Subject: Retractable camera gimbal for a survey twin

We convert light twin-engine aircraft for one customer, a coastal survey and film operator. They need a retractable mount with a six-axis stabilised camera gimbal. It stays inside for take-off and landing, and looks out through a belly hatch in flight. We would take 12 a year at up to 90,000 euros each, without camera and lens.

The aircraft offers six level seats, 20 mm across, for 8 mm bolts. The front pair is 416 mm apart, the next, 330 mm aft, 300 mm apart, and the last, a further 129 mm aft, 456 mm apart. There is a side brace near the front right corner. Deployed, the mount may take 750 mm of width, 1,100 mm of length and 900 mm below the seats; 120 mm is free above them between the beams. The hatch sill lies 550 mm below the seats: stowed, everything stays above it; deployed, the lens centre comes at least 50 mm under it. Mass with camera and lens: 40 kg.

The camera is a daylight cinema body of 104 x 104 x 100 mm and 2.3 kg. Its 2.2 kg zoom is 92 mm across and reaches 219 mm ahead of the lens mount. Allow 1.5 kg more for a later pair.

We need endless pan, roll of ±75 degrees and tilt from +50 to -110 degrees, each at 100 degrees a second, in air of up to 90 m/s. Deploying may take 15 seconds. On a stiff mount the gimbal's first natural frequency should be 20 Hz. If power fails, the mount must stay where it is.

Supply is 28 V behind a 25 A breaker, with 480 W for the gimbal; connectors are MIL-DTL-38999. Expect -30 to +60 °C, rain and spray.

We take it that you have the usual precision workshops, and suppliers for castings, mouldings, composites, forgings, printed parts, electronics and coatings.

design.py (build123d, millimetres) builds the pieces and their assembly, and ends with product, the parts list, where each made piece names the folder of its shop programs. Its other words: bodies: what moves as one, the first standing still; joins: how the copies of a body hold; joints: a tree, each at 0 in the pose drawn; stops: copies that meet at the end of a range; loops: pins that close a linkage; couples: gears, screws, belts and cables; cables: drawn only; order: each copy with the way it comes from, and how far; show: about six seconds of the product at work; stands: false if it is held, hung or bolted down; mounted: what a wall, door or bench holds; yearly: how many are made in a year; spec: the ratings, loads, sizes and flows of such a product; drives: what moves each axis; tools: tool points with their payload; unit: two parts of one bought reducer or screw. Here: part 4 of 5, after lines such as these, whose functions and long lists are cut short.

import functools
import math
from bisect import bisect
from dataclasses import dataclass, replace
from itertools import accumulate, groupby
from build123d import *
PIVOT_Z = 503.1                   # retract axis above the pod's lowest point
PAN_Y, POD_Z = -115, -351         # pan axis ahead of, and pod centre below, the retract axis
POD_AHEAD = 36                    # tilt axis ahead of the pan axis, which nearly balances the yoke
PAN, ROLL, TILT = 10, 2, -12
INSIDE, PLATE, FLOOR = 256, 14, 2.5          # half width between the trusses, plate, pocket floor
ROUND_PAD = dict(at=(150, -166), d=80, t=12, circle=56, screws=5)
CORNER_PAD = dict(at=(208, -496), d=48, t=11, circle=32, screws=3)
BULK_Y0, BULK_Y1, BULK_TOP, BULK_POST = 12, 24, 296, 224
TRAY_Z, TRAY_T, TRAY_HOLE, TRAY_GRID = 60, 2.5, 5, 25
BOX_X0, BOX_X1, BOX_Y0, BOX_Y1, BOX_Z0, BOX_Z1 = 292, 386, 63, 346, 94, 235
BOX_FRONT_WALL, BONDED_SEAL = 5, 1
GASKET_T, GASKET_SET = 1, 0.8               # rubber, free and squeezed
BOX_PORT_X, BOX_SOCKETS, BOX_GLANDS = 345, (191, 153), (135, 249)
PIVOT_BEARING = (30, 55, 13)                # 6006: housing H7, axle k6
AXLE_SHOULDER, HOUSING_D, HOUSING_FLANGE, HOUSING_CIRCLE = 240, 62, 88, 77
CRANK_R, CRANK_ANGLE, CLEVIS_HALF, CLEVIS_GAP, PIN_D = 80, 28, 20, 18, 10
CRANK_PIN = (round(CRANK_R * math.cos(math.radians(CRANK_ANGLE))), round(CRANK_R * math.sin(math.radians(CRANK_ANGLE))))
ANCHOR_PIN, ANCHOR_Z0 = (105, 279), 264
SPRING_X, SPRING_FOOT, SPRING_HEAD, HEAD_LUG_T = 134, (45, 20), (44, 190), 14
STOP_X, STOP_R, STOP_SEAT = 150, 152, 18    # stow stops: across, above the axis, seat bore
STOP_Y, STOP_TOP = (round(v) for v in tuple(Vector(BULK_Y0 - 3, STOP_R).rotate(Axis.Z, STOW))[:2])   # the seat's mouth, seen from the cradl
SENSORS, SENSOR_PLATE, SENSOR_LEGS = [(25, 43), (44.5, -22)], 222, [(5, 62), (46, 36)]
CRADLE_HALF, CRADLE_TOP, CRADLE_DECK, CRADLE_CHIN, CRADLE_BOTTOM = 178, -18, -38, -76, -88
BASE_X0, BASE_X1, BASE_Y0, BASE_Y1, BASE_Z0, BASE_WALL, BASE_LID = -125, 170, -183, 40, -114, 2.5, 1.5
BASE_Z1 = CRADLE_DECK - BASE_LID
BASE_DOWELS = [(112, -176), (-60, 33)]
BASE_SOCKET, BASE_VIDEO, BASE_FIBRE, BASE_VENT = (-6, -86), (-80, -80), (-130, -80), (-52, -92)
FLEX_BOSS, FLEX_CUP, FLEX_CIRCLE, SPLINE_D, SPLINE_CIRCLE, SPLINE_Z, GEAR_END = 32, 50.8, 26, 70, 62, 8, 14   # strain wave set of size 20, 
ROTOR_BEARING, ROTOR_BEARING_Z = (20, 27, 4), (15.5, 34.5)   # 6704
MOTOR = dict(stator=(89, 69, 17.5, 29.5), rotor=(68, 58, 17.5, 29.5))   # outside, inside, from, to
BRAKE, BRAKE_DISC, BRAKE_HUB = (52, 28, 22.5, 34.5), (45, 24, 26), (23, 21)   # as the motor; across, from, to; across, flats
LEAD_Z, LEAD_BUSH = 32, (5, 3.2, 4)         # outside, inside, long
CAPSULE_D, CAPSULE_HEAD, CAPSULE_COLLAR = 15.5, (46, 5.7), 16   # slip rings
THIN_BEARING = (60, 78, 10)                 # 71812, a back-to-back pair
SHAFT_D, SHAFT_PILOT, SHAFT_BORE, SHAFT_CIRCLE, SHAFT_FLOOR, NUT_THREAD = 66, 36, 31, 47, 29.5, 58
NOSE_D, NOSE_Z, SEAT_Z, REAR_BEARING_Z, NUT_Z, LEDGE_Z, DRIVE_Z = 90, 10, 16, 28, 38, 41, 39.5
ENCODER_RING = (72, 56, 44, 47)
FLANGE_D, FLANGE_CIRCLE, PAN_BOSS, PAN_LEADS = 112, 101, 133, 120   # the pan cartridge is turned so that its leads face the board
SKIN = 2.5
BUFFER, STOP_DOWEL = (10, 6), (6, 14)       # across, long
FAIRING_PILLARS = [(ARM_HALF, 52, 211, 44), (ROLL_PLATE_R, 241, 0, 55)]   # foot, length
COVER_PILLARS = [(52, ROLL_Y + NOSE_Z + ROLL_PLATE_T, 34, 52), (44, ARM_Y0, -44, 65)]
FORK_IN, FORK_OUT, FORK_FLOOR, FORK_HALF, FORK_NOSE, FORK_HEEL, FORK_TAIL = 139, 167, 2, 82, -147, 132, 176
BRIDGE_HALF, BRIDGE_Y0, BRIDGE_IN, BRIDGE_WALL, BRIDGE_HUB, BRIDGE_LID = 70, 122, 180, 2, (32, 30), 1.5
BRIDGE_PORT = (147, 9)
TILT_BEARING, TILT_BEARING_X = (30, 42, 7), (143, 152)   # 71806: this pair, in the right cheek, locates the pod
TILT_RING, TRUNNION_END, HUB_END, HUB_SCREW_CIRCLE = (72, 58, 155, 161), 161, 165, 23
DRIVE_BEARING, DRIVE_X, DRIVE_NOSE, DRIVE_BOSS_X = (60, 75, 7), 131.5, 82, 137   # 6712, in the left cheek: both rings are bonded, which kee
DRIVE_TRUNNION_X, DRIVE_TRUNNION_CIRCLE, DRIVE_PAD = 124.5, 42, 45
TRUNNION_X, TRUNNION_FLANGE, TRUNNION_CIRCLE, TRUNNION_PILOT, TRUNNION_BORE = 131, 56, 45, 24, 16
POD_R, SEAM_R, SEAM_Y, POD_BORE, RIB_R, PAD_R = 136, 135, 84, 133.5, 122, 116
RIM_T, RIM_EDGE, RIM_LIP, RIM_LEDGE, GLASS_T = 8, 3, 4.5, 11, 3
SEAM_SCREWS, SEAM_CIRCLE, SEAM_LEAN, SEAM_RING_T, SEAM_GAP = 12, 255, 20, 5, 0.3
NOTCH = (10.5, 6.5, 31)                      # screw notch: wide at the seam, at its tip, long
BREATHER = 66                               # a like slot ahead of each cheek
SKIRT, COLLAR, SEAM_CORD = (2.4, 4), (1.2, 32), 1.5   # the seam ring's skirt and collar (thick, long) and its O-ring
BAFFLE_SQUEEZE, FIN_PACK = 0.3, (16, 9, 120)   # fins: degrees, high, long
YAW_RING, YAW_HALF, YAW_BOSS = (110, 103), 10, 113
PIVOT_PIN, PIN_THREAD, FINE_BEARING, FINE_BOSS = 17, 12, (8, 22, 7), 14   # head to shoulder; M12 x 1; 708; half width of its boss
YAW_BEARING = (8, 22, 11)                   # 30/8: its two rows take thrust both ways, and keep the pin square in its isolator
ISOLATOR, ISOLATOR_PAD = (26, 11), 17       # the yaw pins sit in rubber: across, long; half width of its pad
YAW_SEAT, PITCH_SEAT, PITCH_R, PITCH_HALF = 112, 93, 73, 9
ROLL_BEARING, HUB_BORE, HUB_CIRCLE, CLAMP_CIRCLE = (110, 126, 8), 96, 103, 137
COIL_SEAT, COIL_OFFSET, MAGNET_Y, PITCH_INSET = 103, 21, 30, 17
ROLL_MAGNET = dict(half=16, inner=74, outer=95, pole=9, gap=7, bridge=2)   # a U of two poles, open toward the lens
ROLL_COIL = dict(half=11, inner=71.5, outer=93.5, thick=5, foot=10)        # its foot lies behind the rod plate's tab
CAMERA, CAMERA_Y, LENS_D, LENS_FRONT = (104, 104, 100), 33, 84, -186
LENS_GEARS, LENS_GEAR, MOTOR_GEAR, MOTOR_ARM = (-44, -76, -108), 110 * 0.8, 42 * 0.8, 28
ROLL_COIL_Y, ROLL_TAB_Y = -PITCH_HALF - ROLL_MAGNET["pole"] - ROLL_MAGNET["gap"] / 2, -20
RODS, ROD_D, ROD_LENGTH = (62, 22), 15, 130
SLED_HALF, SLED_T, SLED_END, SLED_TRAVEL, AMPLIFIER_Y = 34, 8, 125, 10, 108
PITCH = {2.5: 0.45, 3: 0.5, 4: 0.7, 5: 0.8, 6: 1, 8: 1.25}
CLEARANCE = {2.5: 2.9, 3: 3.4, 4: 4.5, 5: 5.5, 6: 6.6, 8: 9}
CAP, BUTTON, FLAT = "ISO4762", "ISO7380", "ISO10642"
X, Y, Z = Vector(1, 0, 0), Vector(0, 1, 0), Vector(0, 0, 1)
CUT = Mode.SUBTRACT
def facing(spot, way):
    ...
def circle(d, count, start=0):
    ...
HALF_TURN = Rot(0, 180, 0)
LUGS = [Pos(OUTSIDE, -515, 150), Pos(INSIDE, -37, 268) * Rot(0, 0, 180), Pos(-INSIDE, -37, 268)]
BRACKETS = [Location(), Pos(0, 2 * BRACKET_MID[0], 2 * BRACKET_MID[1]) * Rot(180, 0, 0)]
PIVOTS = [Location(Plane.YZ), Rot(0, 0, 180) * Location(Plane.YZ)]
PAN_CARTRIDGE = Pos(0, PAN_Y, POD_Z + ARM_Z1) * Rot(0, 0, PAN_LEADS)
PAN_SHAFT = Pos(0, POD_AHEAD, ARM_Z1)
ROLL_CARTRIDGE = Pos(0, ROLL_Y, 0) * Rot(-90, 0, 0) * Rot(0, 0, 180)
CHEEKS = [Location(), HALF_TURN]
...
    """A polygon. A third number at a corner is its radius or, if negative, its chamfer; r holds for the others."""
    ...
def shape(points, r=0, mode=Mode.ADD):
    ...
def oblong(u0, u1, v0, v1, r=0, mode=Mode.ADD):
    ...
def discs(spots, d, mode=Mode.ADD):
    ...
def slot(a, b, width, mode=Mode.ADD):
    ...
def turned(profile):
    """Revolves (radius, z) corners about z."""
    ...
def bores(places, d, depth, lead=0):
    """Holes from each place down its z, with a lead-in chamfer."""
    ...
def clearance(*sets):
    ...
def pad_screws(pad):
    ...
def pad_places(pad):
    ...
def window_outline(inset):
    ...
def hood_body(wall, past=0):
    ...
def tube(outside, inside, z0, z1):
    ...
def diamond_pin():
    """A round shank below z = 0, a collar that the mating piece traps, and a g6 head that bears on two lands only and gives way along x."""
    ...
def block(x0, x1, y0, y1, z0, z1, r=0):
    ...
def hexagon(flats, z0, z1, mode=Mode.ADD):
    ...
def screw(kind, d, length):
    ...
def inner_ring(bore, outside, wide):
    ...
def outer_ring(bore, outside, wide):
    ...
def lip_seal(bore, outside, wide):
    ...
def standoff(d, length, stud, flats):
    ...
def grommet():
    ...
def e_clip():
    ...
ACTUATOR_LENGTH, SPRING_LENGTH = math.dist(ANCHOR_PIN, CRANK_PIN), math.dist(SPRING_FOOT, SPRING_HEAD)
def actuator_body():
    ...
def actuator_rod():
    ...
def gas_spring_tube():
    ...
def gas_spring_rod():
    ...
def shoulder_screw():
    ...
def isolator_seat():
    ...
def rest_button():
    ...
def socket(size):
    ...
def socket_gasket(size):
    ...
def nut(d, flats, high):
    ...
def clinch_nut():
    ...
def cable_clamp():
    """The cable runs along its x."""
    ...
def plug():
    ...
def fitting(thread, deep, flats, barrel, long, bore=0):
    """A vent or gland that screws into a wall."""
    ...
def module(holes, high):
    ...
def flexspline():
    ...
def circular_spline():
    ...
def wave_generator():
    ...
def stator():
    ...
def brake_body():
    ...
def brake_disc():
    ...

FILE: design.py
def slip_ring_body(reach):
    across, high = CAPSULE_HEAD
    with BuildPart() as part:
        turned([(4.05, 10 - reach), (CAPSULE_D / 2, 10 - reach), (CAPSULE_D / 2, 0), (across / 2, 0), (across / 2, high, -0.5), (0, high), (0, -10), (4.05, -10)])
        clearance(SLIP_RING_SCREWS)
    return part.part


def slip_ring_gasket():
    with BuildPart() as part:
        add(tube(CAPSULE_HEAD[0], CAPSULE_D + 1, -GASKET_SET, GASKET_T - GASKET_SET))
        bores(SLIP_RING_SCREWS.places, CLEARANCE[3], 5)
    return part.part


def slip_ring_rotor(reach):
    collar = CAPSULE_COLLAR / 2 + 0.01
    with BuildPart() as part:
        turned([(0, -reach), (collar, -reach, -0.8), (collar, 8 - reach), (4, 8 - reach), (4, -10.1), (0, -10.1)])
    return part.part


def fin_pack():
    (span, high, long), foot, strip = FIN_PACK, POD_BORE - 0.02, 0.2
    with BuildPart() as part:
        with BuildSketch(front(long / 2)):
            Circle(foot)
            Circle(foot - strip, mode=CUT)
            shape([(0, 0), *(circle(3 * foot, 1, s * span / 2)[0] for s in (-1, 1))], mode=Mode.INTERSECT)
            with PolarLocations(foot - high / 2 - strip / 2, span, (1 - span) / 2, span):
                Rectangle(high, strip)
        extrude(amount=long)
    return part.part


def fine_magnet():
    with BuildPart() as part:
        add(block(-15, 23, MAGNET_Y, MAGNET_Y + 32, -12, 12))
        add(block(-15, 12, MAGNET_Y, MAGNET_Y + 28, -4, 4), mode=CUT)
        clearance(MAGNET_SCREWS)
    return part.part


def fine_coil():
    with BuildPart() as part:
        add(block(-5, 5, YAW_HALF, YAW_HALF + 3, -9.5, 9.5))
        add(block(-5, 5, YAW_HALF, 22, -2.5, 2.5))
        add(block(-12, 7, 20, 48, -2.5, 2.5, 4))
        clearance(COIL_SCREWS)
    return part.part


def fine_roll_magnet():
    half, inner, outer, pole, gap, bridge = ROLL_MAGNET.values()
    face = -PITCH_HALF - pole
    with BuildPart() as part:
        add(block(-half, half, face - gap - pole, -PITCH_HALF, -outer - bridge, -inner))
        add(block(-half, half, face - gap, face, -outer, -inner), mode=CUT)
    return part.part


def fine_roll_coil():
    half, inner, outer, thick, foot = ROLL_COIL.values()
    with BuildPart() as part:
        add(block(-half, half, ROLL_COIL_Y - thick / 2, ROLL_COIL_Y + thick / 2, -outer, -inner))
        add(block(-half, half, ROLL_TAB_Y, ROLL_TAB_Y + 2, -inner - 1, foot - inner))
    return part.part


def fan():
    with BuildPart() as part:
        with BuildSketch(front(DRIVE_PAD + 10)):
            oblong(-117, -67, -25, 25, 3)
            for s in (1, -1):
                oblong(-124.5, -110, s * 16, s * 24, 3.5)
            discs([(-92, 0)], 47, CUT)
            discs([(-92, 0)], 22)
            oblong(-116, -68, -1.5, 1.5)
        extrude(amount=10)
        clearance(FAN_SCREWS)
    return part.part


def camera():
    wide, long, high = CAMERA
    with BuildPart() as part:
        with BuildSketch(front(CAMERA_Y + long)):
            RectangleRounded(wide, high, 8)
        extrude(amount=long)
        bores([facing((0, CAMERA_Y, 0), -Y)], 54, 6)   # PL mount
        for d, _, y in CAMERA_SCREWS:
            bores([facing((0, y, SLED_TOP), -Z)], d, 11)
    return part.part


def lens():
    r = LENS_D / 2
    gears = [p for y in LENS_GEARS for p in ((r, y + 3), (LENS_GEAR / 2, y + 3), (LENS_GEAR / 2, y - 3), (r, y - 3))]
    with BuildPart() as part:
        profile = [(0, CAMERA_Y + 6), (27, CAMERA_Y + 6), (27, CAMERA_Y), (36, CAMERA_Y), (36, 21), (r, 15), *gears,
                   (r, -141), (46, -151), (46, LENS_FRONT, -1), (41, LENS_FRONT), (39, LENS_FRONT + 6), (0, LENS_FRONT + 2)]
        revolve(outline(profile), Axis.Y)
    return part.part


def lens_motor():
    """Its origin is on the rod, its z along it; the gear lies at z = 0."""
    with BuildPart() as part:
        with BuildSketch(level(4)):
            slot((0, 0), (MOTOR_ARM, 0), 24)
            discs([(MOTOR_ARM, 0)], 28)
            Circle(ROD_D / 2, mode=CUT)
        extrude(amount=16)
        with BuildSketch(level(4)):
            discs([(MOTOR_ARM, 0)], 28)
        extrude(amount=48)
        with BuildSketch(level(-3)):
            discs([(MOTOR_ARM, 0)], MOTOR_GEAR)
        extrude(amount=7)
    return part.part


def camera_screw(d):
    with BuildPart() as part:
        turned([(0, 4), (0.85 * d, 4, -0.5), (0.85 * d, 0), (d / 2, 0), (d / 2, -16, -0.6), (0, -16)])
        hexagon(d / 2, 1.5, 4, CUT)
    return part.part


def inertial_unit():
    with BuildPart() as part:
        add(block(-10, 10, -16, 16, 0, 3, 2))
        add(block(-10, 10, -8, 8, 3, 11))
        bores([Pos(0, s * 12, 3) for s in (1, -1)], CLEARANCE[3], 3)
    return part.part

def vent_patch(s):
    behind = block(s * 100, s * 140, -NOTCH[0], NOTCH[0], BREATHER - 8, BREATHER + NOTCH[2] + 5)
    return (behind & hood_body(SKIN + 0.03, 2)).cut(hood_body(SKIN + 0.5, 2))


def glass():
    with BuildPart() as part:
        extrude(window_outline(RIM_LIP + 1), amount=GLASS_T, dir=Z)
    return part.part


# ================================================================ the list of pieces
ALUMINIUM, STAINLESS = "aluminium 6061-T6", "stainless steel 303"
BLACK, WHITE, BARE, STEEL = "#303030 anodised aluminium", "#ecedee paint", "aluminium", "stainless steel"
PIECES, SHAPES = {}, {}


def made(finish, material, *names):
    for name in names:
        folder = name.lower().replace(" ", "_")
        PIECES[name], SHAPES[name] = {"folder": folder, "material": material, "finish": finish}, globals()["make_" + folder]


def bought(name, title, maker, finish=None, grams=None, **more):
    PIECES[name] = {"bought": title, **({"finish": finish} if finish else {}), **({"grams": grams} if grams else {}), **more}
    SHAPES[name] = maker


def thread(male, d, pitch, z0, z1, at=(0, 0)):
    return {"male": male, "d": d, "pitch": pitch, "from": [*at, z0], "to": [*at, z1]}


def taps(s, z0, z1):
    """The threads that a bought part offers to those screws."""
    return [thread(False, s.d, PITCH[s.d], z0, z1, (round(p.position.X, 3), round(p.position.Y, 3))) for p in s.places]


def bearing(name, title, size, grams):
    bought(f"{name} inner ring", title, lambda: inner_ring(*size), "steel", 0.4 * grams)
    bought(f"{name} outer ring", title, lambda: outer_ring(*size), "steel", 0.6 * grams)


made(BLACK, ALUMINIUM, "Side truss right", "Side truss left", "Front panel", "Corner post right", "Corner post left", "Top plate", "Round pad", "Corner pad",
     "Attachment lug", "Lug spacer", "Bulkhead", "Actuator frame", "Rear member", "Tray tab", "Earth block", "Box bracket", "Control box", "Box lid", "Pivot housing", "Pivot cap",
     "Cradle cheek", "Cradle", "Crank", "Anchor bracket", "Spring foot lug", "Spring head lug", "Sensor bracket", "Gimbal base", "Base lid", "Seam ring",
     "Yaw ring", "Pitch frame", "Bearing clamp ring", "Roll hub", "Rod plate", "Camera sled")
made(BLACK, "aluminium 5052-H32", "Tray")
made("blackened steel", "stainless steel 420", "Stub axle", "Clevis pin")
made(STEEL, STAINLESS, "Stop pin", "Pivot pin")
made(BARE, ALUMINIUM, "Joint housing", "Joint shaft", "Spline plate", "Rotor hub", "Motor cup", "Yoke arm", "Roll plate", "Servo box", "Servo lid",
     "Trunnion", "Drive trunnion", "Tilt spacer", "Encoder hub", "Torque arm")
made(WHITE, ALUMINIUM, "Fork bridge", "Bridge lid", "Fork cheek", "Drive cheek", "Pod band", "Window rim")
made(WHITE, "ASA", "Yoke fairing", "Yoke cap", "Yoke cover", "Cheek cover", "Front hood", "Rear shell")
made("black rubber", "rubber EPDM", "Window gasket", "Hood baffle", "Shell baffle", "Servo gasket")
made("black rubber", "foam", "Box gasket", "Cheek gasket")
made("green plastic", "FR4", "Retract driver board", "Servo board")
PIECES["Stop pin"]["threads"] = [thread(True, 6, 1, -2, -10)]
PIECES["Pivot pin"]["threads"] = [thread(True, PIN_THREAD, 1, -2, -11)]

bearing("Pivot bearing", "sealed ball bearing 6006-2RS, 30 x 55 x 13", PIVOT_BEARING, 116)
bearing("Joint bearing", "angular contact ball bearing 71812, 60 x 78 x 10", THIN_BEARING, 100)
bearing("Tilt bearing", "angular contact ball bearing 71806, 30 x 42 x 7", TILT_BEARING, 25)
bearing("Drive bearing", "sealed thin ball bearing 6712-2RS, 60 x 75 x 7, stainless", DRIVE_BEARING, 60)
bearing("Rotor bearing", "shielded ball bearing 6704, 20 x 27 x 4", ROTOR_BEARING, 6)
bearing("Fine roll bearing", "thin crossed roller bearing RA11008, 110 x 126 x 8", ROLL_BEARING, 150)
bearing("Fine bearing", "angular contact ball bearing 708, 8 x 22 x 7", FINE_BEARING, 12)
bearing("Yaw bearing", "double-row angular contact ball bearing 30/8-2Z, 8 x 22 x 11", YAW_BEARING, 20)
ACTUATOR = ("self-locking screw actuator 28 V 6 A, 4 kN, stroke 115, 240 between its eyes when in, 10 mm/s, "
            "with power-off brake, potentiometer, overtravel switches, bushed eyes and manual drive socket")
bought("Actuator body", ACTUATOR, actuator_body, BLACK, 2100)
bought("Actuator rod", ACTUATOR, actuator_rod, "blackened steel", 300)
GAS_SPRING = "gas spring 8/19, 600 N, stroke 80, 237 between its eyes when out"
bought("Gas spring tube", GAS_SPRING, gas_spring_tube, BLACK, 85)
bought("Gas spring rod", GAS_SPRING, gas_spring_rod, "blackened steel", 55)
bought("Shoulder screw", "shoulder screw ISO 7379 8 x 10, M6", shoulder_screw, STEEL, 11, threads=[thread(True, 6, 1, 0, -11)])
bought("Pin clip", "DIN6799 8", e_clip)
bought("Dowel", "ISO2338 4x10", lambda: tube(4, 0, 0, 10))
bought("Diamond pin", "flanged diamond locating pin 4 x 10, hardened stainless, press-fit shank 5 long", diamond_pin, STEEL, 1)
bought("Hub dowel", "ISO2338 3x10", lambda: tube(3, 0, 0, 10))
bought("Rest button", "hardened rest button 17 x 5 with M6 stud", rest_button, STEEL, 10, threads=[thread(True, 6, 1, 0, -REST_STUD.length)])
bought("Stop dowel", "ISO2338 6x14", lambda: tube(STOP_DOWEL[0], 0, 0, STOP_DOWEL[1]))
bought("Stop buffer", "rubber sleeve 10 x 6 x 6, 90 Shore A", lambda: tube(BUFFER[0], STOP_DOWEL[0], 0, BUFFER[1]), "black rubber", 0.4, material="rubber NBR")
bought("Base dowel", "ISO2338 4x20", lambda: tube(4, 0, 0, 20))
bought("Isolator seat", "conical isolator bush 18 x 14, rubber", isolator_seat, "black rubber", 8, material="rubber NBR")
bought("Limit sensor", "inductive proximity switch M8 x 1, range 3 mm, 10-30 V", lambda: tube(8, 0, 0, 32), STEEL, 12, threads=[thread(True, 8, 1, 0, 32)])
bought("Box socket", "flange receptacle MIL-DTL-38999 size 15, 23 A contacts", lambda: socket(SMALL_SOCKET), "#262626 paint", 28)
bought("Lid socket", "flange receptacle MIL-DTL-38999 size 15, two 13 A contacts a pole", lambda: socket(SMALL_SOCKET), "#262626 paint", 28, threads=[thread(True, SMALL_SOCKET["barrel"], 1, 8, 22)])
bought("Plug", "keyed plug MIL-DTL-38999 size 15 with backshell", plug, "#262626 paint", 40, threads=[thread(False, SMALL_SOCKET["barrel"], 1, 9, 22)])
bought("Large socket", "flange receptacle MIL-DTL-38999 size 23", lambda: socket(LARGE_SOCKET), "#262626 paint", 55)
bought("Video socket", "flange receptacle MIL-DTL-38999 size 23, with 75 ohm coaxial contacts for three SDI lines", lambda: socket(LARGE_SOCKET), "#262626 paint", 55)
bought("Fibre socket", "flange receptacle MIL-DTL-38999 size 15, with fibre contacts", lambda: socket(SMALL_SOCKET), "#262626 paint", 28)
bought("Vent", "pressure vent M10 x 1", lambda: fitting(10, 5, 15, 13, 5), "#262626 paint", 4, threads=[thread(True, 10, 1, 0, -5)])
bought("Cable gland", "cable gland M20 x 1.5, with an insert for its leads", lambda: fitting(20, 8, 30, 27, 16, 12), "black plastic", 14, threads=[thread(True, 20, 1.5, 0, -8)])
bought("Power module", "DC/DC converter 24-60 V to 28 V, 500 W, with filter", lambda: module((52, 50), 14), "black plastic", 120)
bought("Control module", "gimbal controller module 28 V 8 W: CAN, RS-422, Ethernet, video out on three SDI lines and fibre", lambda: module((52, 50), 14), "black plastic", 45)
bought("Fine amplifier", "three-channel voice coil amplifier 28 V 2 A, CAN, with a 5 V 0.5 A sensor supply", lambda: module((52, 22), 12), "black plastic", 35)
bought("Inertial unit", "inertial measurement unit, 5 V 1 W", inertial_unit, BARE, 15)
STRAIN_WAVE = "strain wave gear set CSD-20-100, 28 N m rated, 57 N m repeated peak"
bought("Flexspline", STRAIN_WAVE, flexspline, "steel", 22)
bought("Circular spline", STRAIN_WAVE, circular_spline, "steel", 66, threads=taps(SPLINE_SCREWS, GEAR_END, SPLINE_Z))
bought("Wave generator", STRAIN_WAVE, wave_generator, "steel", 42)
SERVO_MOTOR = "frameless servo motor 89 x 12 with Hall sensors, 28 V, 1700 rpm, 0.4 N m at 3.1 A rated, 0.65 N m at 5 A peak"
bought("Joint stator", SERVO_MOTOR, stator, "copper", 140)
bought("Joint rotor", SERVO_MOTOR, lambda: tube(*MOTOR["rotor"]), "blackened steel", 55)
HOLDING_BRAKE = "spring-applied holding brake 52 x 12, 0.6 N m, released by 28 V 0.25 A"
bought("Brake body", HOLDING_BRAKE, brake_body, "blackened steel", 82, threads=taps(BRAKE_SCREWS, BRAKE[3], BRAKE[3] - 6.5))
bought("Brake disc", HOLDING_BRAKE, brake_disc, "black plastic", 8)
bought("Encoder ring", "absolute magnetic encoder ring 56 x 72, 20 bit", lambda: tube(*ENCODER_RING), "blackened steel", 25)
bought("Encoder head", "radial absolute encoder read head, 20 bit, 5 V", lambda: block(36.5, 45, -8, 8, LEDGE_Z, ENCODER_RING[3], 2), "green plastic", 5)
bought("Tilt encoder ring", "absolute magnetic encoder ring 58 x 72, 20 bit", lambda: tube(*TILT_RING), "blackened steel", 25)
bought("Tilt encoder head", "radial absolute encoder read head, 20 bit, 5 V", lambda: block(-45, -36.5, -8, 8, FORK_IN + FORK_FLOOR, 161, 2), "green plastic", 6)
bought("Lock nut", "thin precision lock nut M58 x 1", lambda: tube(68, NUT_THREAD, NUT_Z, NUT_Z + 5.5), "blackened steel", 45, threads=[thread(False, NUT_THREAD, 1, NUT_Z, NUT_Z + 5.5)])
bought("Seam seal", "ORING 264x1.5", lambda: Solid.make_torus((264 + SEAM_CORD) / 2 + 0.15, SEAM_CORD / 2), "black rubber", material="rubber EPDM")
bought("Joint seal", "low-drag lip seal 66 x 78 x 5", lambda: lip_seal(SHAFT_D, THIN_BEARING[1], 5), "black rubber", 8, material="rubber FKM")
bought("Tilt seal", "low-drag lip seal 34 x 42 x 3.5", lambda: lip_seal(34, TILT_BEARING[1], 3.5), "black rubber", 3, material="rubber FKM")
SLIP_RING_REACH, TILT_SLIP_RING_REACH = SLIP_RING_AT.position.Z - SHAFT_FLOOR, TILT_SLIP_RING_AT.position.Z - TRUNNION_X
for name, amps, reach in (("Slip ring", 14, SLIP_RING_REACH), ("Tilt slip ring", 8, TILT_SLIP_RING_REACH)):
    title = f"capsule slip ring 15.5 mm with sealed head and push-in rubber drive collar: 2 x {amps} A, 8 signal ways, one 75 ohm video way"
    bought(name + " body", title, lambda reach=reach: slip_ring_body(reach), "black plastic", 26)
    bought(name + " rotor", title, lambda reach=reach: slip_ring_rotor(reach), "brass", 10)
bought("Slip ring gasket", "flange gasket of the capsule slip ring", slip_ring_gasket, "black rubber", 1.6, material="silicone")
bought("Stage isolator", "bonded silicone bush 26 x 11, 100 N/mm, snubbed at 1 mm, its steel core tapped M12 x 1", lambda: tube(ISOLATOR[0] - 0.06, PIN_THREAD, -ISOLATOR[1], 0),
       "steel", 18, threads=[thread(False, PIN_THREAD, 1, 0, -ISOLATOR[1])])
bought("Blanking plug", "sealing plug for a 26 bore", lambda: tube(ISOLATOR[0], 0, 4.5, 6.3), WHITE, 1.2, material="silicone")
bought("Fin pack", "folded aluminium fin 0.2 x 9, cut to 37 x 120", fin_pack, BARE, 16)
VOICE_COIL = "voice coil motor 6 ohm 2 A, 6 N rated, 18 N peak, with Hall position sensor and rubber end stops"
bought("Fine magnet", VOICE_COIL, fine_magnet, "steel", 120)
bought("Fine coil", VOICE_COIL, fine_coil, "copper", 18)
FLAT_COIL = "double-sided flat voice coil motor 6 ohm 2 A, 5 N rated, 14 N peak, with Hall position sensor and rubber end stops"
bought("Fine roll magnet", FLAT_COIL, fine_roll_magnet, "steel", 98)
bought("Fine roll coil", FLAT_COIL, fine_roll_coil, "copper", 16)
bought("Fan", "fan 50 x 10, 28 V 3 W, with desiccant cartridge", fan, "black plastic", 26)
LENS_MOUNT = {"d": 54, "pitch": 1, "from": [0, CAMERA_Y, 0], "to": [0, CAMERA_Y + 6, 0]}
bought("Camera", "compact cinema camera 28 V 65 W with 30-105 mm zoom lens", camera, "black plastic", 2300,
       threads=[{"male": False, **LENS_MOUNT}] + [{"male": False, "d": d, "pitch": pitch, "from": [0, y, SLED_TOP], "to": [0, y, SLED_TOP + 11]} for d, pitch, y in CAMERA_SCREWS])
bought("Lens", PIECES["Camera"]["bought"], lens, "black plastic", 2200, threads=[{"male": True, **LENS_MOUNT}])
bought("Lens motor", "lens motor 28 V 0.5 A, module 0.8, with 15 mm rod clamp", lens_motor, "black plastic", 150)
bought("Lens rod", "carbon lens rod 15 x 130", lambda: tube(ROD_D - 0.04, 11, 0, ROD_LENGTH), "black plastic", 16)
for (d, pitch, _), size in zip(CAMERA_SCREWS, ("3/8-16", "1/4-20")):
    bought("Camera screw " + ("large" if d > 7 else "small"), f"camera screw {size} x 16", lambda d=d: camera_screw(d), STEEL, round(d * d / 7), threads=[thread(True, d, pitch, 0, -16)])
bought("Window", "anti-reflection coated glass 3 mm, cut to shape", glass, "#34342f plastic", 230, material="glass")
for s, name in ((1, "right"), (-1, "left")):
    bought("Vent patch " + name, "self-adhesive ePTFE vent membrane 44 x 21", lambda s=s: vent_patch(s), "black plastic", 0.3, flexible=True)
for *_, long in FAIRING_PILLARS + COVER_PILLARS:
    bought(f"Standoff M4x{long}", f"hexagon standoff M4 x {long}, male-female, stainless A2-70", lambda long=long: standoff(4, long, 8, 7), STEEL,
           threads=[thread(True, 4, 0.7, 0, -8), thread(False, 4, 0.7, long, long - 12)])
bought("Grommet", "rubber grommet 4 x 6 x 9 for a 2 mm wall, with a flanged steel sleeve that the screw clamps", grommet, WHITE, 0.5, material="silicone")
bought("Lead bush", "rubber cable bush 5 x 3.2 x 4", lambda: tube(*LEAD_BUSH[:2], -LEAD_BUSH[2], 0), "black rubber", 0.1, material="rubber EPDM")
bought("Cable bush", "rubber cable bush 10.5 x 8.5 x 6", lambda: tube(10.5, 8.5, -6, 0), "black rubber", 0.3, material="rubber EPDM")
bought("Cable sleeve", "rubber cable sleeve 10.5 x 8.5 x 18", lambda: tube(10.5, 8.5, -18, 0), "black rubber", 0.7, material="rubber EPDM")
bought("Socket gasket", "flange gasket for a MIL-DTL-38999 receptacle of size 15", lambda: socket_gasket(SMALL_SOCKET), "black rubber", 0.7, material="silicone")
bought("Large gasket", "flange gasket for a MIL-DTL-38999 receptacle of size 23", lambda: socket_gasket(LARGE_SOCKET), "black rubber", 1.3, material="silicone")
bought("Clinch nut", "CLINCH M3", clinch_nut)
bought("Clamp nut", "ISO4032 M4", lambda: nut(4, 7, 3.2))
bought("Sensor nut", "ISO4035 M8x1", lambda: nut(8, 13, 4))
bought("Cable clamp", "cushioned P-clamp 8 for an M4 screw", cable_clamp, STEEL, 4)
bought("Sealing washer", "bonded seal M5, 9 x 1: a steel ring with a rubber lip", lambda: tube(9, 5.1, 0, BONDED_SEAL), STEEL, 0.3)
bought("Seam washer", "bonded seal M3, 6.4 x 1: a steel ring with a rubber lip", lambda: tube(6.4, 3.1, 0, BONDED_SEAL), STEEL, 0.15)
bought("Magnet spacer", "spacer 3.2 x 7 x 16", lambda: tube(7, 3.2, 0, MAGNET_Y - FINE_BOSS), BARE, 1.3)


# ================================================================ assembly
def leaning(foot, head):
    """A frame at foot (y, z) whose z points at head."""
    return Location(Plane((0, *foot), x_dir=X, z_dir=(0, head[0] - foot[0], head[1] - foot[1])))


MOUNT = Pos(0, 0, PIVOT_Z)
YOKE = MOUNT * Pos(0, PAN_Y, POD_Z) * Rot(0, 0, PAN) * Pos(0, -POD_AHEAD, 0)
FORK = YOKE * Rot(0, ROLL, 0)
POD = FORK * Rot(-TILT, 0, 0)
ACTUATOR_AT = MOUNT * leaning(CRANK_PIN, ANCHOR_PIN) * Pos(0, 0, ACTUATOR_LENGTH)
SPRING_AT = MOUNT * Pos(SPRING_X, 0, 0) * leaning(SPRING_FOOT, SPRING_HEAD)
FRAMES = {"frame": MOUNT, "cradle": MOUNT, "actuator": ACTUATOR_AT, "actuator rod": ACTUATOR_AT, "spring tube": SPRING_AT, "spring rod": SPRING_AT,
          "yoke": YOKE, "fork": FORK, "pod": POD, "yaw ring": POD, "pitch frame": POD, "payload": POD, "pan rotor": MOUNT, "roll rotor": YOKE, "tilt rotor": FORK}
PLACES, BODIES, JOINS = {}, {body: [] for body in FRAMES}, []


def spot(frame, *xyz):
    return [round(v, 4) for v in (frame * Pos(*xyz)).position]


def way(frame, v):
    return [round(c, 6) for c in (frame * Pos(v)).position - frame.position]


def copy(piece, body, place=Location(), frame=None):
    PLACES.setdefault(piece, []).append((frame or FRAMES[body]) * place)
    BODIES[body].append(name := f"{piece}-{len(PLACES[piece])}")
    return name


def copies(piece):
    solid = SHAPES[piece]()
    return [place * solid for place in PLACES[piece]]


class Bench:
    """The steps of one group, with directions in the given frame."""

    def __init__(self, frame, name=None):
        self.frame, self.name, self.steps = frame, name, []

    def step(self, names, toward=None, travel=0, frame=None):
        self.steps.append({"put": list(names), **({"from": way(frame or self.frame, toward), "travel": travel} if toward else {})})

    def put(self, piece, body, toward=None, travel=0, place=Location(), join=None):
        """The direction is the piece's own."""
        name = copy(piece, body, place, self.frame)
        self.step([name], toward, travel, self.frame * place)
        if join:
            JOINS.append([name, *join])
        return name

    def fit(self, group, toward, travel):
        self.steps.append({"group": group.name, "steps": group.steps})
        self.step(["@" + group.name], toward, travel)

    def screw(self, body, *sets, travel=0):
        for s in sets:
            size = f"M{s.d}x{s.length} {s.grade}".strip()
            piece = f"{ {CAP: 'Cap', BUTTON: 'Button', FLAT: 'Countersunk'}[s.kind]} screw {size}"
            bought(piece, f"{s.kind} {size}", lambda s=s: screw(s.kind, s.d, s.length), "blackened steel" if s.grade else STEEL)
            by_way = {}
            for place in s.places:
                by_way.setdefault(tuple(round(v, 4) + 0 for v in way(place, Z)), []).append(place)
            for places in by_way.values():
                self.step([copy(piece, body, p, self.frame) for p in places], Z, s.length + s.sink + 2 + travel, self.frame * places[0])

    def seen_from(self, frame):
        """The same steps, with places and directions in another frame."""
        other = Bench(frame)
        other.steps = self.steps
        return other

    def bearing(self, kind, place, inner, outer, toward, travel, shaft=None, seat=None, join="press"):
        """inner and outer: the bodies of its rings; shaft and seat: the copies that they are pressed or bonded on."""
        rings = [copy(f"{kind} inner ring", inner, place, self.frame), copy(f"{kind} outer ring", outer, place, self.frame)]
        self.step(rings, toward, travel, self.frame * place)
        JOINS.extend([ring, on, join] for ring, on in zip(rings, (shaft, seat)) if on)
        return rings


def aimed(place, other):
    """The place, turned about its z until its x points at the other."""
    return Location(Plane(place.position, x_dir=other.position - place.position, z_dir=Plane(place).z_dir))


def geared_drive(bench, name, fixed, turning, output):
    """Strain wave set, rotor in its two bearings, brake and stator. output: the bench's frame as the joint's output is turned."""
    frame, rotor = bench.frame, name + " rotor"
    shaft = bench.seen_from(output)
    shaft.put("Flexspline", turning, Z, 30)
    shaft.screw(turning, FLEX_SCREWS, travel=15)
    gear = Bench(frame, name + " gear")
    plate = gear.put("Spline plate", fixed)
    gear.put("Circular spline", fixed, -Z, 10)
    gear.screw(fixed, SPLINE_SCREWS)
    rings = gear.bearing("Rotor bearing", Pos(0, 0, ROTOR_BEARING_Z[0]), rotor, fixed, Z, 10, seat=plate)
    spindle = Bench(frame, name + " spindle")
    hub = spindle.put("Rotor hub", rotor)
    spindle.put("Joint rotor", rotor, -Z, 25, join=(hub, "glue"))
    gear.fit(spindle, Z, 20)
    JOINS.append([rings[0], hub, "press"])
    motor = Bench(frame, name + " motor")
    cup = motor.put("Motor cup", fixed)
    motor.bearing("Rotor bearing", Pos(0, 0, ROTOR_BEARING_Z[1]), rotor, fixed, -Z, 25, hub, cup)
    motor.step([copy("Brake body", fixed, frame=frame), copy("Brake disc", rotor, frame=frame)], -Z, 25)
    motor.screw(fixed, BRAKE_SCREWS)
    motor.put("Joint stator", fixed, -Z, 25, join=(cup, "glue"))
    for place in (MOTOR_LEAD, BRAKE_LEAD):
        motor.put("Lead bush", fixed, Z, 8, place, (cup, "press"))
    gear.fit(motor, Z, 30)   # the hub's bare nose stands on the anvil, and a sleeve through the cup presses on the inner ring
    gear.put("Wave generator", rotor, -Z, 12, join=(hub, "glue"))
    bench.fit(gear, Z, 20)   # the flanges are bedded on anaerobic sealant
    bench.screw(fixed, DRIVE_SCREWS)


def slip_ring(bench, kind, place, fixed, turning, shaft, travel):
    rotor = copy(kind + " rotor", turning, place, bench.frame)
    bench.step([copy(kind + " body", fixed, place, bench.frame), rotor], Z, travel)
    JOINS.append([rotor, shaft, "press"])


def cartridge(name, frame, fixed, turning, angle):
    """Housing, bearing pair, seal, hollow shaft, encoder, drive and slip ring of the pan or the roll joint."""
    bench, turn = Bench(frame, name + " cartridge"), Rot(0, 0, angle)
    housing = bench.put("Joint housing", fixed)
    first = bench.bearing("Joint bearing", Pos(0, 0, SEAT_Z), turning, fixed, -Z, 20, seat=housing)
    bench.put("Joint seal", fixed, -Z, 10, Pos(0, 0, NOSE_Z + 0.5), (housing, "press"))
    shaft = bench.put("Joint shaft", turning, -Z, 50, turn, (first[0], "press"))
    bench.bearing("Joint bearing", Pos(0, 0, REAR_BEARING_Z), turning, fixed, Z, 30, shaft, housing)
    bench.put("Lock nut", turning, Z, 20)
    bench.put("Encoder ring", turning, Z, 12, join=(shaft, "glue"))
    bench.put("Encoder head", fixed, Z, 15, join=(housing, "glue"))
    bench.put("Lead bush", fixed, Z, 8, ENCODER_LEAD, (housing, "press"))
    geared_drive(bench.seen_from(frame * CARTRIDGE_DRIVE), name, fixed, turning, frame * turn * CARTRIDGE_DRIVE)
    bench.put("Slip ring gasket", fixed, Z, 10, SLIP_RING_AT)
    slip_ring(bench, "Slip ring", SLIP_RING_AT, fixed, turning, shaft, 55)
    bench.screw(fixed, SLIP_RING_SCREWS.at(SLIP_RING_AT))
    bench.put("Dowel", turning, -Z, 8, turn * SHAFT_DOWEL * Pos(0, 0, -5), (shaft, "press"))
    return bench


def build_frame(bench):
    bench.put("Side truss right", "frame")
    bulkhead = Bench(MOUNT, "bulkhead")
    plate = bulkhead.put("Bulkhead", "frame")
    for lower, upper in (FRAME_DOWELS[:2], FRAME_DOWELS[2:]):
        bulkhead.put("Dowel", "frame", Z, 8, lower * Pos(0, 0, -5), (plate, "press"))
        bulkhead.put("Diamond pin", "frame", Z, 8, aimed(upper, lower), (plate, "press"))
    bench.fit(bulkhead, -X, 20)
    for piece in ("Top plate", "Actuator frame", "Rear member", "Corner post right"):
        bench.put(piece, "frame", -X, 20)
    bench.put("Side truss left", "frame", -X, 20)
    bench.put("Corner post left", "frame", -Y, 40)
    bench.screw("frame", BULK_SIDE, DECK_SIDE, DECK_POCKETED, MID_SIDE, REAR_SIDE, REAR_FOOT, POST_SIDE)
    bench.put("Front panel", "frame", -Y, 20)
    bench.screw("frame", PANEL_TOP, PANEL_FOOT, PANEL_POCKETED, TRUSS_TIES)
    for piece, size in (("Round pad", ROUND_PAD), ("Corner pad", CORNER_PAD)):
        for place in pad_places(size):
            bench.put(piece, "frame", -Z, 30, place)
        bench.screw("frame", pad_screws(size).at(*pad_places(size)))
    lugs = [bench.put("Attachment lug", "frame", X, 30, place) for place in LUGS]
    bench.screw("frame", LUG_SCREWS.at(*LUGS), BOND_SCREWS, travel=50)
    for place, lug in zip(INNER_LUG_HOLES, lugs[1:]):
        bench.put("Lug spacer", "frame", Z, 50, place, (lug, "glue"))
    tray = Bench(MOUNT, "tray")
    tray.put("Tray", "frame")
    for place in TABS:
        tray.put("Tray tab", "frame", -Z, 10, place)
    tray.put("Earth block", "frame", -Z, 10)
    tray.screw("frame", TAB_SCREWS.at(*TABS), EARTH_SCREWS)
    tray.screw("frame", CLAMP_SCREW)
    tray.put("Cable clamp", "frame", Z, 10, Pos(*CLAMP_AT, TRAY_Z) * HALF_TURN)
    tray.put("Clamp nut", "frame", Z, 10, Pos(*CLAMP_AT, TRAY_Z - 1.6) * HALF_TURN)
    bench.fit(tray, -Z, 120)
    bench.screw("frame", TRAY_FRONT_SCREWS, TRAY_REAR_SCREWS)
    bench.put("Rest button", "frame", Z, 15, REST_STUD.places[0])
    bench.put("Spring head lug", "frame", Y, 30)
    sensors = Bench(MOUNT, "limit sensors")
    sensors.put("Sensor bracket", "frame")
    for y, z in SENSORS:
        sensors.put("Limit sensor", "frame", -Z, 34, facing((CRADLE_HALF + PLATE + 6.5, y, z), X))
        sensors.put("Sensor nut", "frame", Z, 26, facing((SENSOR_PLATE, y, z), -X))
    bench.fit(sensors, -X, 40)
    bench.screw("frame", HEAD_LUG_SCREWS)
    bench.screw("frame", SENSOR_SCREWS, travel=40)
    for s in (1, -1):
        bench.put("Isolator seat", "frame", Z, 20, facing((s * STOP_X, BULK_Y0, STOP_R), -Y), ("Bulkhead-1", "press"))


def build_box(bench):
    for place in BRACKETS:
        bench.put("Box bracket", "frame", X, 20, place)
    bench.screw("frame", BRACKET_SCREWS.at(*BRACKETS))
    bench.put("Control box", "frame", X, 20)
    for place in BOX_SCREWS.at(*BRACKETS).places:
        bench.put("Sealing washer", "frame", Z, 10, place * Pos(0, 0, -BONDED_SEAL))
    bench.screw("frame", BOX_SCREWS.at(*BRACKETS))
    bench.put("Retract driver board", "frame", Z, 90, DRIVER_BOARD)
    for place in BOX_SOCKETS_AT:
        bench.put("Socket gasket", "frame", Z, 15, place)
        bench.put("Box socket", "frame", Z, 15, place * Pos(0, 0, GASKET_SET))
    for y in BOX_GLANDS:
        bench.put("Cable gland", "frame", Z, 12, facing((BOX_PORT_X, y, BOX_Z0), -Z))
    bench.screw("frame", DRIVER_SCREWS.at(DRIVER_BOARD), SMALL_SOCKET_SCREWS.at(*BOX_SOCKETS_AT))
    bench.put("Box gasket", "frame", X, 20)
    bench.put("Box lid", "frame", X, 20)
    bench.screw("frame", BOX_LID_SCREWS)


def build_cradle(bench):
    swing = Bench(MOUNT, "cradle")
    swing.put("Cradle", "cradle")
    for s, place, pivot in zip((1, -1), (Location(), Pos(-2 * CRADLE_HALF - PLATE, 0, 0)), PIVOTS):
        swing.put("Cradle cheek", "cradle", s * X, 20, place)
        swing.put("Stub axle", "cradle", Z, 20, pivot)
        swing.put("Stop pin", "cradle", Z, 15, Pos(s * STOP_X, STOP_Y, CRADLE_TOP))
    swing.put("Crank", "cradle", Z, 20)
    swing.put("Spring foot lug", "cradle", Z, 20)
    swing.screw("cradle", CHEEK_SCREWS.both_sides(), AXLE_SCREWS.at(*PIVOTS), FLAG_SCREW, CRANK_SCREWS, FOOT_LUG_SCREWS, *CRADLE_TIES)
    bench.fit(swing, -Z, 200)
    for k, pivot in enumerate(PIVOTS, 1):
        side_ = Bench(MOUNT * pivot, f"pivot {k}")
        housing = side_.put("Pivot housing", "frame")
        rings = side_.bearing("Pivot bearing", Pos(0, 0, AXLE_SHOULDER), "cradle", "frame", -Z, 20, seat=housing)
        JOINS.append([rings[0], f"Stub axle-{k}", "press"])
        bench.fit(side_, X if k == 1 else -X, 40)
        bench.screw("frame", HOUSING_SCREWS.at(pivot))
        bench.put("Pivot cap", "cradle", Z, 25, pivot)
        bench.screw("cradle", CAP_SCREW.at(pivot))
    bench.step([copy("Actuator body", "actuator"), copy("Actuator rod", "actuator rod")], Z, 260)
    bench.put("Anchor bracket", "frame", Z, 40)
    bench.screw("frame", ANCHOR_FRONT, ANCHOR_REAR)
    for body, (y, z) in (("frame", ANCHOR_PIN), ("cradle", CRANK_PIN)):
        pin = Location(Plane((CLEVIS_HALF, y, z), x_dir=Z, z_dir=X))
        bench.put("Clevis pin", body, Z, 56, pin)
        bench.put("Pin clip", body, -X, 18, pin * Pos(0, 0, -2 * CLEVIS_HALF - 1.25) * Rot(0, 0, 180))
    bench.step([copy("Gas spring tube", "spring tube"), copy("Gas spring rod", "spring rod")], Y, 40)
    for body, s, (y, z) in (("frame", 1, SPRING_HEAD), ("cradle", -1, SPRING_FOOT)):
        bench.put("Shoulder screw", body, Z, 22, facing((SPRING_X - 5 * s, y, z), s * X))

def build_base(bench):
    base = Bench(MOUNT, "gimbal base")
    base.put("Gimbal base", "cradle")
    base.fit(cartridge("pan", MOUNT * PAN_CARTRIDGE, "cradle", "yoke", PAN - PAN_LEADS), Z, 110)
    base.screw("cradle", CARTRIDGE_SCREWS.at(PAN_CARTRIDGE))
    for piece, place in zip(("Servo board", "Power module", "Control module"), (PAN_BOARD, *MODULES)):
        base.put(piece, "cradle", Z, 70, place)
    base.put("Large gasket", "cradle", Z, 15, BASE_SOCKET_AT)
    base.put("Large socket", "cradle", Z, 15, BASE_SOCKET_AT * Pos(0, 0, GASKET_SET))
    for gasket, piece, place in (("Large gasket", "Video socket", VIDEO_SOCKET_AT), ("Socket gasket", "Fibre socket", FIBRE_SOCKET_AT)):
        base.put(gasket, "cradle", Z, 15, place)
        base.put(piece, "cradle", Z, 15, place * Pos(0, 0, GASKET_SET))
    base.put("Vent", "cradle", Z, 10, facing((BASE_VENT[0], BASE_Y0, BASE_VENT[1]), -Y))
    ahead, aft = (Pos(x, y, BASE_Z1) for x, y in BASE_DOWELS)
    base.put("Base dowel", "cradle", Z, 10, ahead * Pos(0, 0, -8), ("Gimbal base-1", "press"))
    base.put("Diamond pin", "cradle", Z, 10, aimed(aft, ahead), ("Gimbal base-1", "press"))
    base.screw("cradle", SERVO_SCREWS.at(PAN_BOARD), MODULE_SCREWS.at(*MODULES), LARGE_SOCKET_SCREWS.at(BASE_SOCKET_AT, VIDEO_SOCKET_AT), SMALL_SOCKET_SCREWS.at(FIBRE_SOCKET_AT))
    lid = Bench(MOUNT, "base lid")
    sheet = lid.put("Base lid", "cradle")   # bedded on sealant
    for x, y in LID_NUTS:
        lid.put("Clinch nut", "cradle", Z, 5, facing((x, y, BASE_Z1), -Z), (sheet, "press"))
    base.fit(lid, Z, 20)
    base.put("Socket gasket", "cradle", Z, 15, LID_SOCKET_AT)
    base.put("Lid socket", "cradle", Z, 15, LID_SOCKET_AT * Pos(0, 0, GASKET_SET))
    base.screw("cradle", SMALL_SOCKET_SCREWS.at(LID_SOCKET_AT))
    bench.fit(base, -Z, 90)
    bench.screw("cradle", BASE_SCREWS, travel=90)
    bench.put("Plug", "cradle", Z, 110, LID_SOCKET_AT * Pos(0, 0, GASKET_SET))


def grommeted(piece, *sets):
    bench = Bench(YOKE, piece.lower())
    bench.put(piece, "yoke")
    for place in (place for s in sets for place in s.places):
        bench.put("Grommet", "yoke", Z, 10, place)
    return bench


def build_yoke(bench):
    yoke = Bench(YOKE, "yoke")
    yoke.put("Roll plate", "yoke")
    yoke.fit(cartridge("roll", YOKE * ROLL_CARTRIDGE, "yoke", "fork", ROLL), Y, 45)
    yoke.screw("yoke", CARTRIDGE_SCREWS.at(ROLL_CARTRIDGE))
    yoke.put("Yoke arm", "yoke", Y + Z, 60)
    yoke.screw("yoke", LAP_SCREWS)
    box = Bench(YOKE * SERVO_BOX_AT, "servo box")
    tray = box.put("Servo box", "yoke")   # bedded on sealant
    for place in SERVO_BOX_PORTS:
        box.put("Lead bush", "yoke", Z, 8, place, (tray, "press"))
    yoke.fit(box, Y, 20)
    yoke.put("Servo board", "yoke", Z, 20, ROLL_BOARD)
    yoke.screw("yoke", SERVO_LONG_SCREWS.at(ROLL_BOARD))
    for piece in ("Servo gasket", "Servo lid"):
        yoke.put(piece, "yoke", Z, 10, SERVO_BOX_AT)
    yoke.screw("yoke", SERVO_LID_SCREWS.at(SERVO_BOX_AT))
    for place, (*_, long) in zip(PILLAR_STUDS.places + COVER_STUDS.places, 2 * FAIRING_PILLARS + 2 * COVER_PILLARS):
        yoke.put(f"Standoff M4x{long}", "yoke", Z, 10, place)
    yoke.fit(grommeted("Yoke cap", YOKE_TOP_SCREWS), Y + Z, 150)
    yoke.screw("yoke", YOKE_TOP_SCREWS)
    bench.fit(yoke, -Z, 20)
    head = bench.seen_from(YOKE)
    head.screw("yoke", ARM_SCREWS.at(PAN_SHAFT))
    head.fit(grommeted("Yoke fairing", FAIRING_SCREWS), -Y - Z / 10, 320)
    head.fit(grommeted("Yoke cover", YOKE_BACK_SCREWS), Y + Z / 2, 120)
    head.screw("yoke", FAIRING_SCREWS, YOKE_BACK_SCREWS)


def build_inner_stage():
    stage, lengthwise = Bench(POD, "inner stage"), Rot(-90, 0, 0)
    frame = stage.put("Pitch frame", "pitch frame")
    stage.bearing("Fine roll bearing", Pos(0, -PITCH_HALF, 0) * lengthwise, "payload", "pitch frame", -Z, 15)
    stage.put("Bearing clamp ring", "pitch frame", -Y, 10)
    stage.put("Fine coil", "pitch frame", Y, 10, PITCH_MOTOR)
    stage.screw("pitch frame", CLAMP_SCREWS, COIL_SCREWS.at(PITCH_MOTOR))
    stage.put("Roll hub", "payload", Z, 25, lengthwise)
    nose = Bench(POD, "rod plate")
    plate = nose.put("Rod plate", "payload")
    nose.put("Fine roll coil", "payload", Y, 10, join=(plate, "glue"))
    rods = [nose.put("Lens rod", "payload", -Z, 15, Pos(s * RODS[0], -15 - ROD_LENGTH, RODS[1]) * lengthwise, (plate, "glue")) for s in (1, -1)]
    stage.fit(nose, -Y, 20)
    stage.put("Camera sled", "payload", Y, 20)
    stage.screw("payload", ROD_PLATE_SCREWS, SLED_SCREWS)
    stage.put("Fine roll magnet", "pitch frame", -Z, 25, join=(frame, "glue"))
    inward = lambda pin, size: pin * Pos(0, 0, -PIVOT_PIN - size[2])
    pitch = [stage.bearing("Fine bearing", inward(pin, FINE_BEARING), "yaw ring", "pitch frame", Z, 12, seat=frame) for pin in PITCH_PINS]
    hoop = stage.put("Yaw ring", "yaw ring", -Y, 160)
    for pin, rings in zip(PITCH_PINS, pitch):
        stage.put("Pivot pin", "yaw ring", Z, 30, pin, (rings[0], "glue"))
    yaw = [stage.bearing("Yaw bearing", inward(pin, YAW_BEARING), "pod", "yaw ring", Z, 14, seat=hoop, join="glue") for pin in YAW_PINS]
    stage.put("Fine coil", "yaw ring", Y, 10, YAW_MOTOR)
    for place in MAGNET_SCREWS.at(PITCH_MOTOR).places:
        stage.put("Magnet spacer", "yaw ring", Z, 10, place * Pos(0, 0, -MAGNET_LONG_SCREWS.grip))
    stage.put("Fine magnet", "yaw ring", Y, 25, PITCH_MOTOR)
    stage.screw("yaw ring", COIL_SCREWS.at(YAW_MOTOR), MAGNET_LONG_SCREWS.at(PITCH_MOTOR))
    stage.step([copy("Camera", "payload"), copy("Lens", "payload")], Y, 320)
    for size, (_, _, y) in zip(("large", "small"), CAMERA_SCREWS):
        stage.put("Camera screw " + size, "payload", Z, 18, facing((0, y, SLED_TOP - SLED_T), -Z))
    stage.put("Fine amplifier", "payload", Z, 10, AMPLIFIER_AT)
    stage.put("Inertial unit", "payload", Z, 10, INERTIAL_AT)
    stage.screw("payload", AMPLIFIER_SCREWS, INERTIAL_SCREWS)
    for place, rod, swing in zip(LENS_MOTORS, (*rods, rods[0]), (-20, 20, 20)):
        stage.put("Lens motor", "payload", Z, 160, place, (rod, "clamp"))
        stage.steps[-1]["turn"] = {"at": spot(POD * place, 0, 0, 0), "axis": way(POD * place, Z), "angle": swing}
    return stage, yaw


def shell(name, piece, closure, seam):
    bench = Bench(POD * seam * Pos(0, 0, SEAM_GAP), name)
    skin = bench.put(piece, "pod")
    lining = bench.put(closure, "pod", -Z, 40, join=(skin, "glue"))
    JOINS.append([bench.put("Seam ring", "pod", -Z, 40, Pos(0, 0, -SEAM_GAP), (skin, "glue")), lining, "glue"])
    bench.put("Seam seal", "pod", -Z, 6, Pos(0, 0, -SEAM_GAP - SKIRT[1] / 2))
    return bench, skin


def build_pod():
    pod = Bench(POD, "pod")
    band = pod.put("Pod band", "pod")
    for angle in (45, 135, 225, 315):
        pod.put("Fin pack", "pod", -X, 20, Rot(0, angle, 0), (band, "glue"))
    for pin in YAW_PINS:
        pod.put("Stage isolator", "pod", Z, 22, pin, (band, "glue"))
    stage, yaw = build_inner_stage()
    pod.fit(stage, Y, 280)
    for pin, rings in zip(YAW_PINS, yaw):
        pod.put("Pivot pin", "pod", Z, 38, pin, (rings[0], "glue"))
        pod.put("Blanking plug", "pod", Z, 6, pin, (band, "press"))
    pod.put("Fine magnet", "pod", Y, 50, YAW_MOTOR)
    pod.put("Fan", "pod", Y, 50)
    trunnion = pod.put("Trunnion", "pod", Z, 15, TILT_SIDES[0])
    pod.put("Drive trunnion", "pod", Z, 15, TILT_SIDES[1])
    for place in TILT_HUB_DOWELS:
        pod.put("Hub dowel", "pod", Z, 8, TILT_SIDES[0] * place * Pos(0, 0, -6), (trunnion, "press"))
    pod.screw("pod", MAGNET_SCREWS.at(YAW_MOTOR), FAN_SCREWS, TRUNNION_SCREWS.at(TILT_SIDES[0]), DRIVE_TRUNNION_SCREWS.at(TILT_SIDES[1]))
    hood, skin = shell("hood", "Front hood", "Hood baffle", SEAMS[0])
    for s, name in ((1, "right"), (-1, "left")):
        hood.put("Vent patch " + name, "pod", -s * X, 20, join=(skin, "glue"))
    rim = hood.put("Window rim", "pod", Z, 10, WINDOW_AT, (skin, "glue"))
    gasket = hood.put("Window gasket", "pod", Z, 10, WINDOW_AT * Pos(0, 0, RIM_T - GLASS_T - GASKET_T), (rim, "glue"))
    hood.put("Window", "pod", Z, 10, WINDOW_AT * Pos(0, 0, RIM_T - GLASS_T), (gasket, "glue"))
    pod.fit(hood, -Y, 140)
    pod.fit(shell("rear shell", "Rear shell", "Shell baffle", SEAMS[1])[0], Y, 70)
    for place in SEAM_SCREW_SET.at(*SEAMS).places:
        pod.put("Seam washer", "pod", Z, 12, place * Pos(0, 0, -BONDED_SEAL))
    pod.screw("pod", SEAM_SCREW_SET.at(*SEAMS))
    return pod


def buffers(bench, places, seat):
    for place in places:
        dowel = bench.put("Stop dowel", "fork", Z, 10, place * Pos(0, 0, BUFFER[1] - STOP_DOWEL[1]), (seat, "press"))
        bench.put("Stop buffer", "fork", Z, 8, place, (dowel, "glue"))


def build_fork(bench):
    fork = bench.seen_from(FORK)
    bridge = Bench(FORK, "bridge")
    buffers(bridge, ROLL_STOPS, bridge.put("Fork bridge", "fork"))
    fork.fit(bridge, -Y, 20)
    fork.screw("fork", BRIDGE_SCREWS.at(ROLL_CARTRIDGE))
    for place in CHEEKS:
        fork.put("Cable sleeve", "fork", Z, 62, place * Pos(0, 194, BRIDGE_HUB[1]), ("Fork bridge-1", "press"))
    for place in BRIDGE_PORTS:
        fork.put("Cable bush", "fork", Z, 10, place, ("Fork bridge-1", "press"))
    for place in CHEEKS:
        fork.put("Bridge lid", "fork", -Y + Z / 20, 120, place)
    fork.screw("fork", BRIDGE_LID_SCREWS.at(*CHEEKS))
    pod, right, left = build_pod(), *TILT_SIDES
    cheek = Bench(FORK, "right cheek")
    cheeks = [cheek.put("Fork cheek", "fork")]
    cheek.bearing("Tilt bearing", right * Pos(0, 0, TILT_BEARING_X[0]), "pod", "fork", -Z, 25, "Trunnion-1", cheeks[0])
    cheek.put("Tilt spacer", "pod", Z, 25, right)
    cheek.bearing("Tilt bearing", right * Pos(0, 0, TILT_BEARING_X[1]), "pod", "fork", Z, 25, "Trunnion-1", cheeks[0])
    cheek.put("Tilt seal", "fork", -Z, 10, right * Pos(0, 0, FORK_IN + 0.2), (cheeks[0], "press"))
    cheek.put("Tilt encoder head", "fork", Z, 30, right, (cheeks[0], "glue"))
    buffers(cheek, TILT_STOPS, cheeks[0])
    pod.fit(cheek, X, 30)
    hub = Bench(POD * right, "encoder hub")
    hub.put("Tilt encoder ring", "pod", -Z, 20, join=(hub.put("Encoder hub", "pod"), "glue"))
    pod.fit(hub, X, 25)
    pod.screw("pod", TILT_HUB_SCREWS.at(right))
    cheek = Bench(FORK, "left cheek")
    cheeks.append(cheek.put("Drive cheek", "fork", place=HALF_TURN))
    cheek.bearing("Drive bearing", left * Pos(0, 0, DRIVE_X), "pod", "fork", -Z, 15, "Drive trunnion-1", cheeks[1], "glue")
    cheek.put("Servo board", "fork", Z, 25, HALF_TURN * TILT_BOARD)
    cheek.screw("fork", SERVO_SCREWS.at(HALF_TURN * TILT_BOARD))
    pod.fit(cheek, -X, 30)
    fork.fit(pod, -Y, 60)
    for turn, body in zip(CHEEKS, cheeks):
        for place in FORK_DOWELS:
            fork.put("Dowel", "fork", Z, 35, turn * place * Pos(0, 0, -5), ("Fork bridge-1", "press"))
        for s in (1, -1):
            fork.put("Cable bush", "fork", Z, 25, turn * facing((FORK_IN + 6, BRIDGE_PORT[0], s * BRIDGE_PORT[1]), X), (body, "press"))
    fork.screw("fork", FORK_SCREWS.at(*CHEEKS))
    geared_drive(fork.seen_from(FORK * HALF_TURN * TILT_DRIVE), "tilt", "fork", "pod", POD * HALF_TURN * TILT_DRIVE)
    ring = fork.seen_from(FORK * right)
    ring.put("Torque arm", "fork", Z, 10)
    ring.screw("fork", TORQUE_ARM_SCREWS)
    slip_ring(ring, "Tilt slip ring", TILT_SLIP_RING_AT, "fork", "pod", "Trunnion-1", 45)
    ring.screw("fork", TILT_SLIP_RING_SCREWS.at(TILT_SLIP_RING_AT))
    for place, body in zip(CHEEKS, cheeks):
        fork.put("Cheek gasket", "fork", X, 20, place, (body, "glue"))
        fork.put("Cheek cover", "fork", X, 20, place)
    fork.screw("fork", COVER_SCREW_SET.at(*CHEEKS))


ORDER = Bench(MOUNT)
for build in (build_frame, build_cradle, build_box, build_base, build_yoke, build_fork):
    build(ORDER)
PIECES["Button screw M4x16"]["finish"] = WHITE   # the yoke's screws are painted with its shells

if __name__ == "__main__":
    assembly = Compound(children=[
        *copies("Side truss right"),  # Side truss right
        *copies("Bulkhead"),  # Bulkhead
        *copies("Dowel"),  # Dowel
        *copies("Diamond pin"),  # Diamond pin
        *copies("Top plate"),  # Top plate
        *copies("Actuator frame"),  # Actuator frame
        *copies("Rear member"),  # Rear member
        *copies("Corner post right"),  # Corner post right
        *copies("Side truss left"),  # Side truss left
        *copies("Corner post left"),  # Corner post left
        *copies("Cap screw M5x12"),  # Cap screw M5x12
        *copies("Cap screw M5x20"),  # Cap screw M5x20
        *copies("Cap screw M5x16"),  # Cap screw M5x16
        *copies("Front panel"),  # Front panel
        *copies("Cap screw M5x10"),  # Cap screw M5x10
        *copies("Button screw M4x6"),  # Button screw M4x6
        *copies("Round pad"),  # Round pad
        *copies("Cap screw M4x12"),  # Cap screw M4x12
        *copies("Corner pad"),  # Corner pad
        *copies("Attachment lug"),  # Attachment lug
        *copies("Cap screw M6x20"),  # Cap screw M6x20
        *copies("Cap screw M6x12"),  # Cap screw M6x12
        *copies("Lug spacer"),  # Lug spacer
        *copies("Tray"),  # Tray
        *copies("Tray tab"),  # Tray tab
        *copies("Earth block"),  # Earth block
        *copies("Button screw M4x12"),  # Button screw M4x12
        *copies("Button screw M4x8"),  # Button screw M4x8
        *copies("Cable clamp"),  # Cable clamp
        *copies("Clamp nut"),  # Clamp nut
        *copies("Rest button"),  # Rest button
        *copies("Spring head lug"),  # Spring head lug
        *copies("Sensor bracket"),  # Sensor bracket
        *copies("Limit sensor"),  # Limit sensor
        *copies("Sensor nut"),  # Sensor nut
        *copies("Cap screw M5x25"),  # Cap screw M5x25
        *copies("Cap screw M4x40"),  # Cap screw M4x40
        *copies("Isolator seat"),  # Isolator seat
        *copies("Cradle"),  # Cradle
        *copies("Cradle cheek"),  # Cradle cheek
        *copies("Stub axle"),  # Stub axle
        *copies("Stop pin"),  # Stop pin
        *copies("Crank"),  # Crank
        *copies("Spring foot lug"),  # Spring foot lug
        *copies("Cap screw M6x25"),  # Cap screw M6x25
        *copies("Cap screw M8x25"),  # Cap screw M8x25
        *copies("Pivot housing"),  # Pivot housing
        *copies("Pivot bearing inner ring"),  # Pivot bearing inner ring
        *copies("Pivot bearing outer ring"),  # Pivot bearing outer ring
        *copies("Countersunk screw M4x8"),  # Countersunk screw M4x8
        *copies("Pivot cap"),  # Pivot cap
        *copies("Button screw M8x35"),  # Button screw M8x35
        *copies("Actuator body"),  # Actuator body
        *copies("Actuator rod"),  # Actuator rod
        *copies("Anchor bracket"),  # Anchor bracket
        *copies("Clevis pin"),  # Clevis pin
        *copies("Pin clip"),  # Pin clip
        *copies("Gas spring tube"),  # Gas spring tube
        *copies("Gas spring rod"),  # Gas spring rod
        *copies("Shoulder screw"),  # Shoulder screw
        *copies("Box bracket"),  # Box bracket
        *copies("Control box"),  # Control box
        *copies("Sealing washer"),  # Sealing washer
        *copies("Retract driver board"),  # Retract driver board
        *copies("Socket gasket"),  # Socket gasket
        *copies("Box socket"),  # Box socket
        *copies("Cable gland"),  # Cable gland
        *copies("Cap screw M3x6"),  # Cap screw M3x6
        *copies("Cap screw M3x8"),  # Cap screw M3x8
        *copies("Box gasket"),  # Box gasket
        *copies("Box lid"),  # Box lid
        *copies("Button screw M4x10"),  # Button screw M4x10
        *copies("Gimbal base"),  # Gimbal base
        *copies("Joint housing"),  # Joint housing
        *copies("Joint bearing inner ring"),  # Joint bearing inner ring
        *copies("Joint bearing outer ring"),  # Joint bearing outer ring
        *copies("Joint seal"),  # Joint seal
        *copies("Joint shaft"),  # Joint shaft
        *copies("Lock nut"),  # Lock nut
        *copies("Encoder ring"),  # Encoder ring
        *copies("Encoder head"),  # Encoder head
        *copies("Lead bush"),  # Lead bush
        *copies("Flexspline"),  # Flexspline
        *copies("Cap screw M3x8 12.9"),  # Cap screw M3x8 12.9
        *copies("Spline plate"),  # Spline plate
        *copies("Circular spline"),  # Circular spline
        *copies("Countersunk screw M3x8"),  # Countersunk screw M3x8
        *copies("Rotor bearing inner ring"),  # Rotor bearing inner ring
        *copies("Rotor bearing outer ring"),  # Rotor bearing outer ring
        *copies("Rotor hub"),  # Rotor hub
        *copies("Joint rotor"),  # Joint rotor
        *copies("Wave generator"),  # Wave generator
        *copies("Motor cup"),  # Motor cup
        *copies("Brake body"),  # Brake body
        *copies("Brake disc"),  # Brake disc
        *copies("Countersunk screw M3x10"),  # Countersunk screw M3x10
        *copies("Joint stator"),  # Joint stator
        *copies("Cap screw M3x10"),  # Cap screw M3x10
        *copies("Slip ring gasket"),  # Slip ring gasket
        *copies("Slip ring rotor"),  # Slip ring rotor
        *copies("Slip ring body"),  # Slip ring body
        *copies("Countersunk screw M4x12"),  # Countersunk screw M4x12
        *copies("Servo board"),  # Servo board
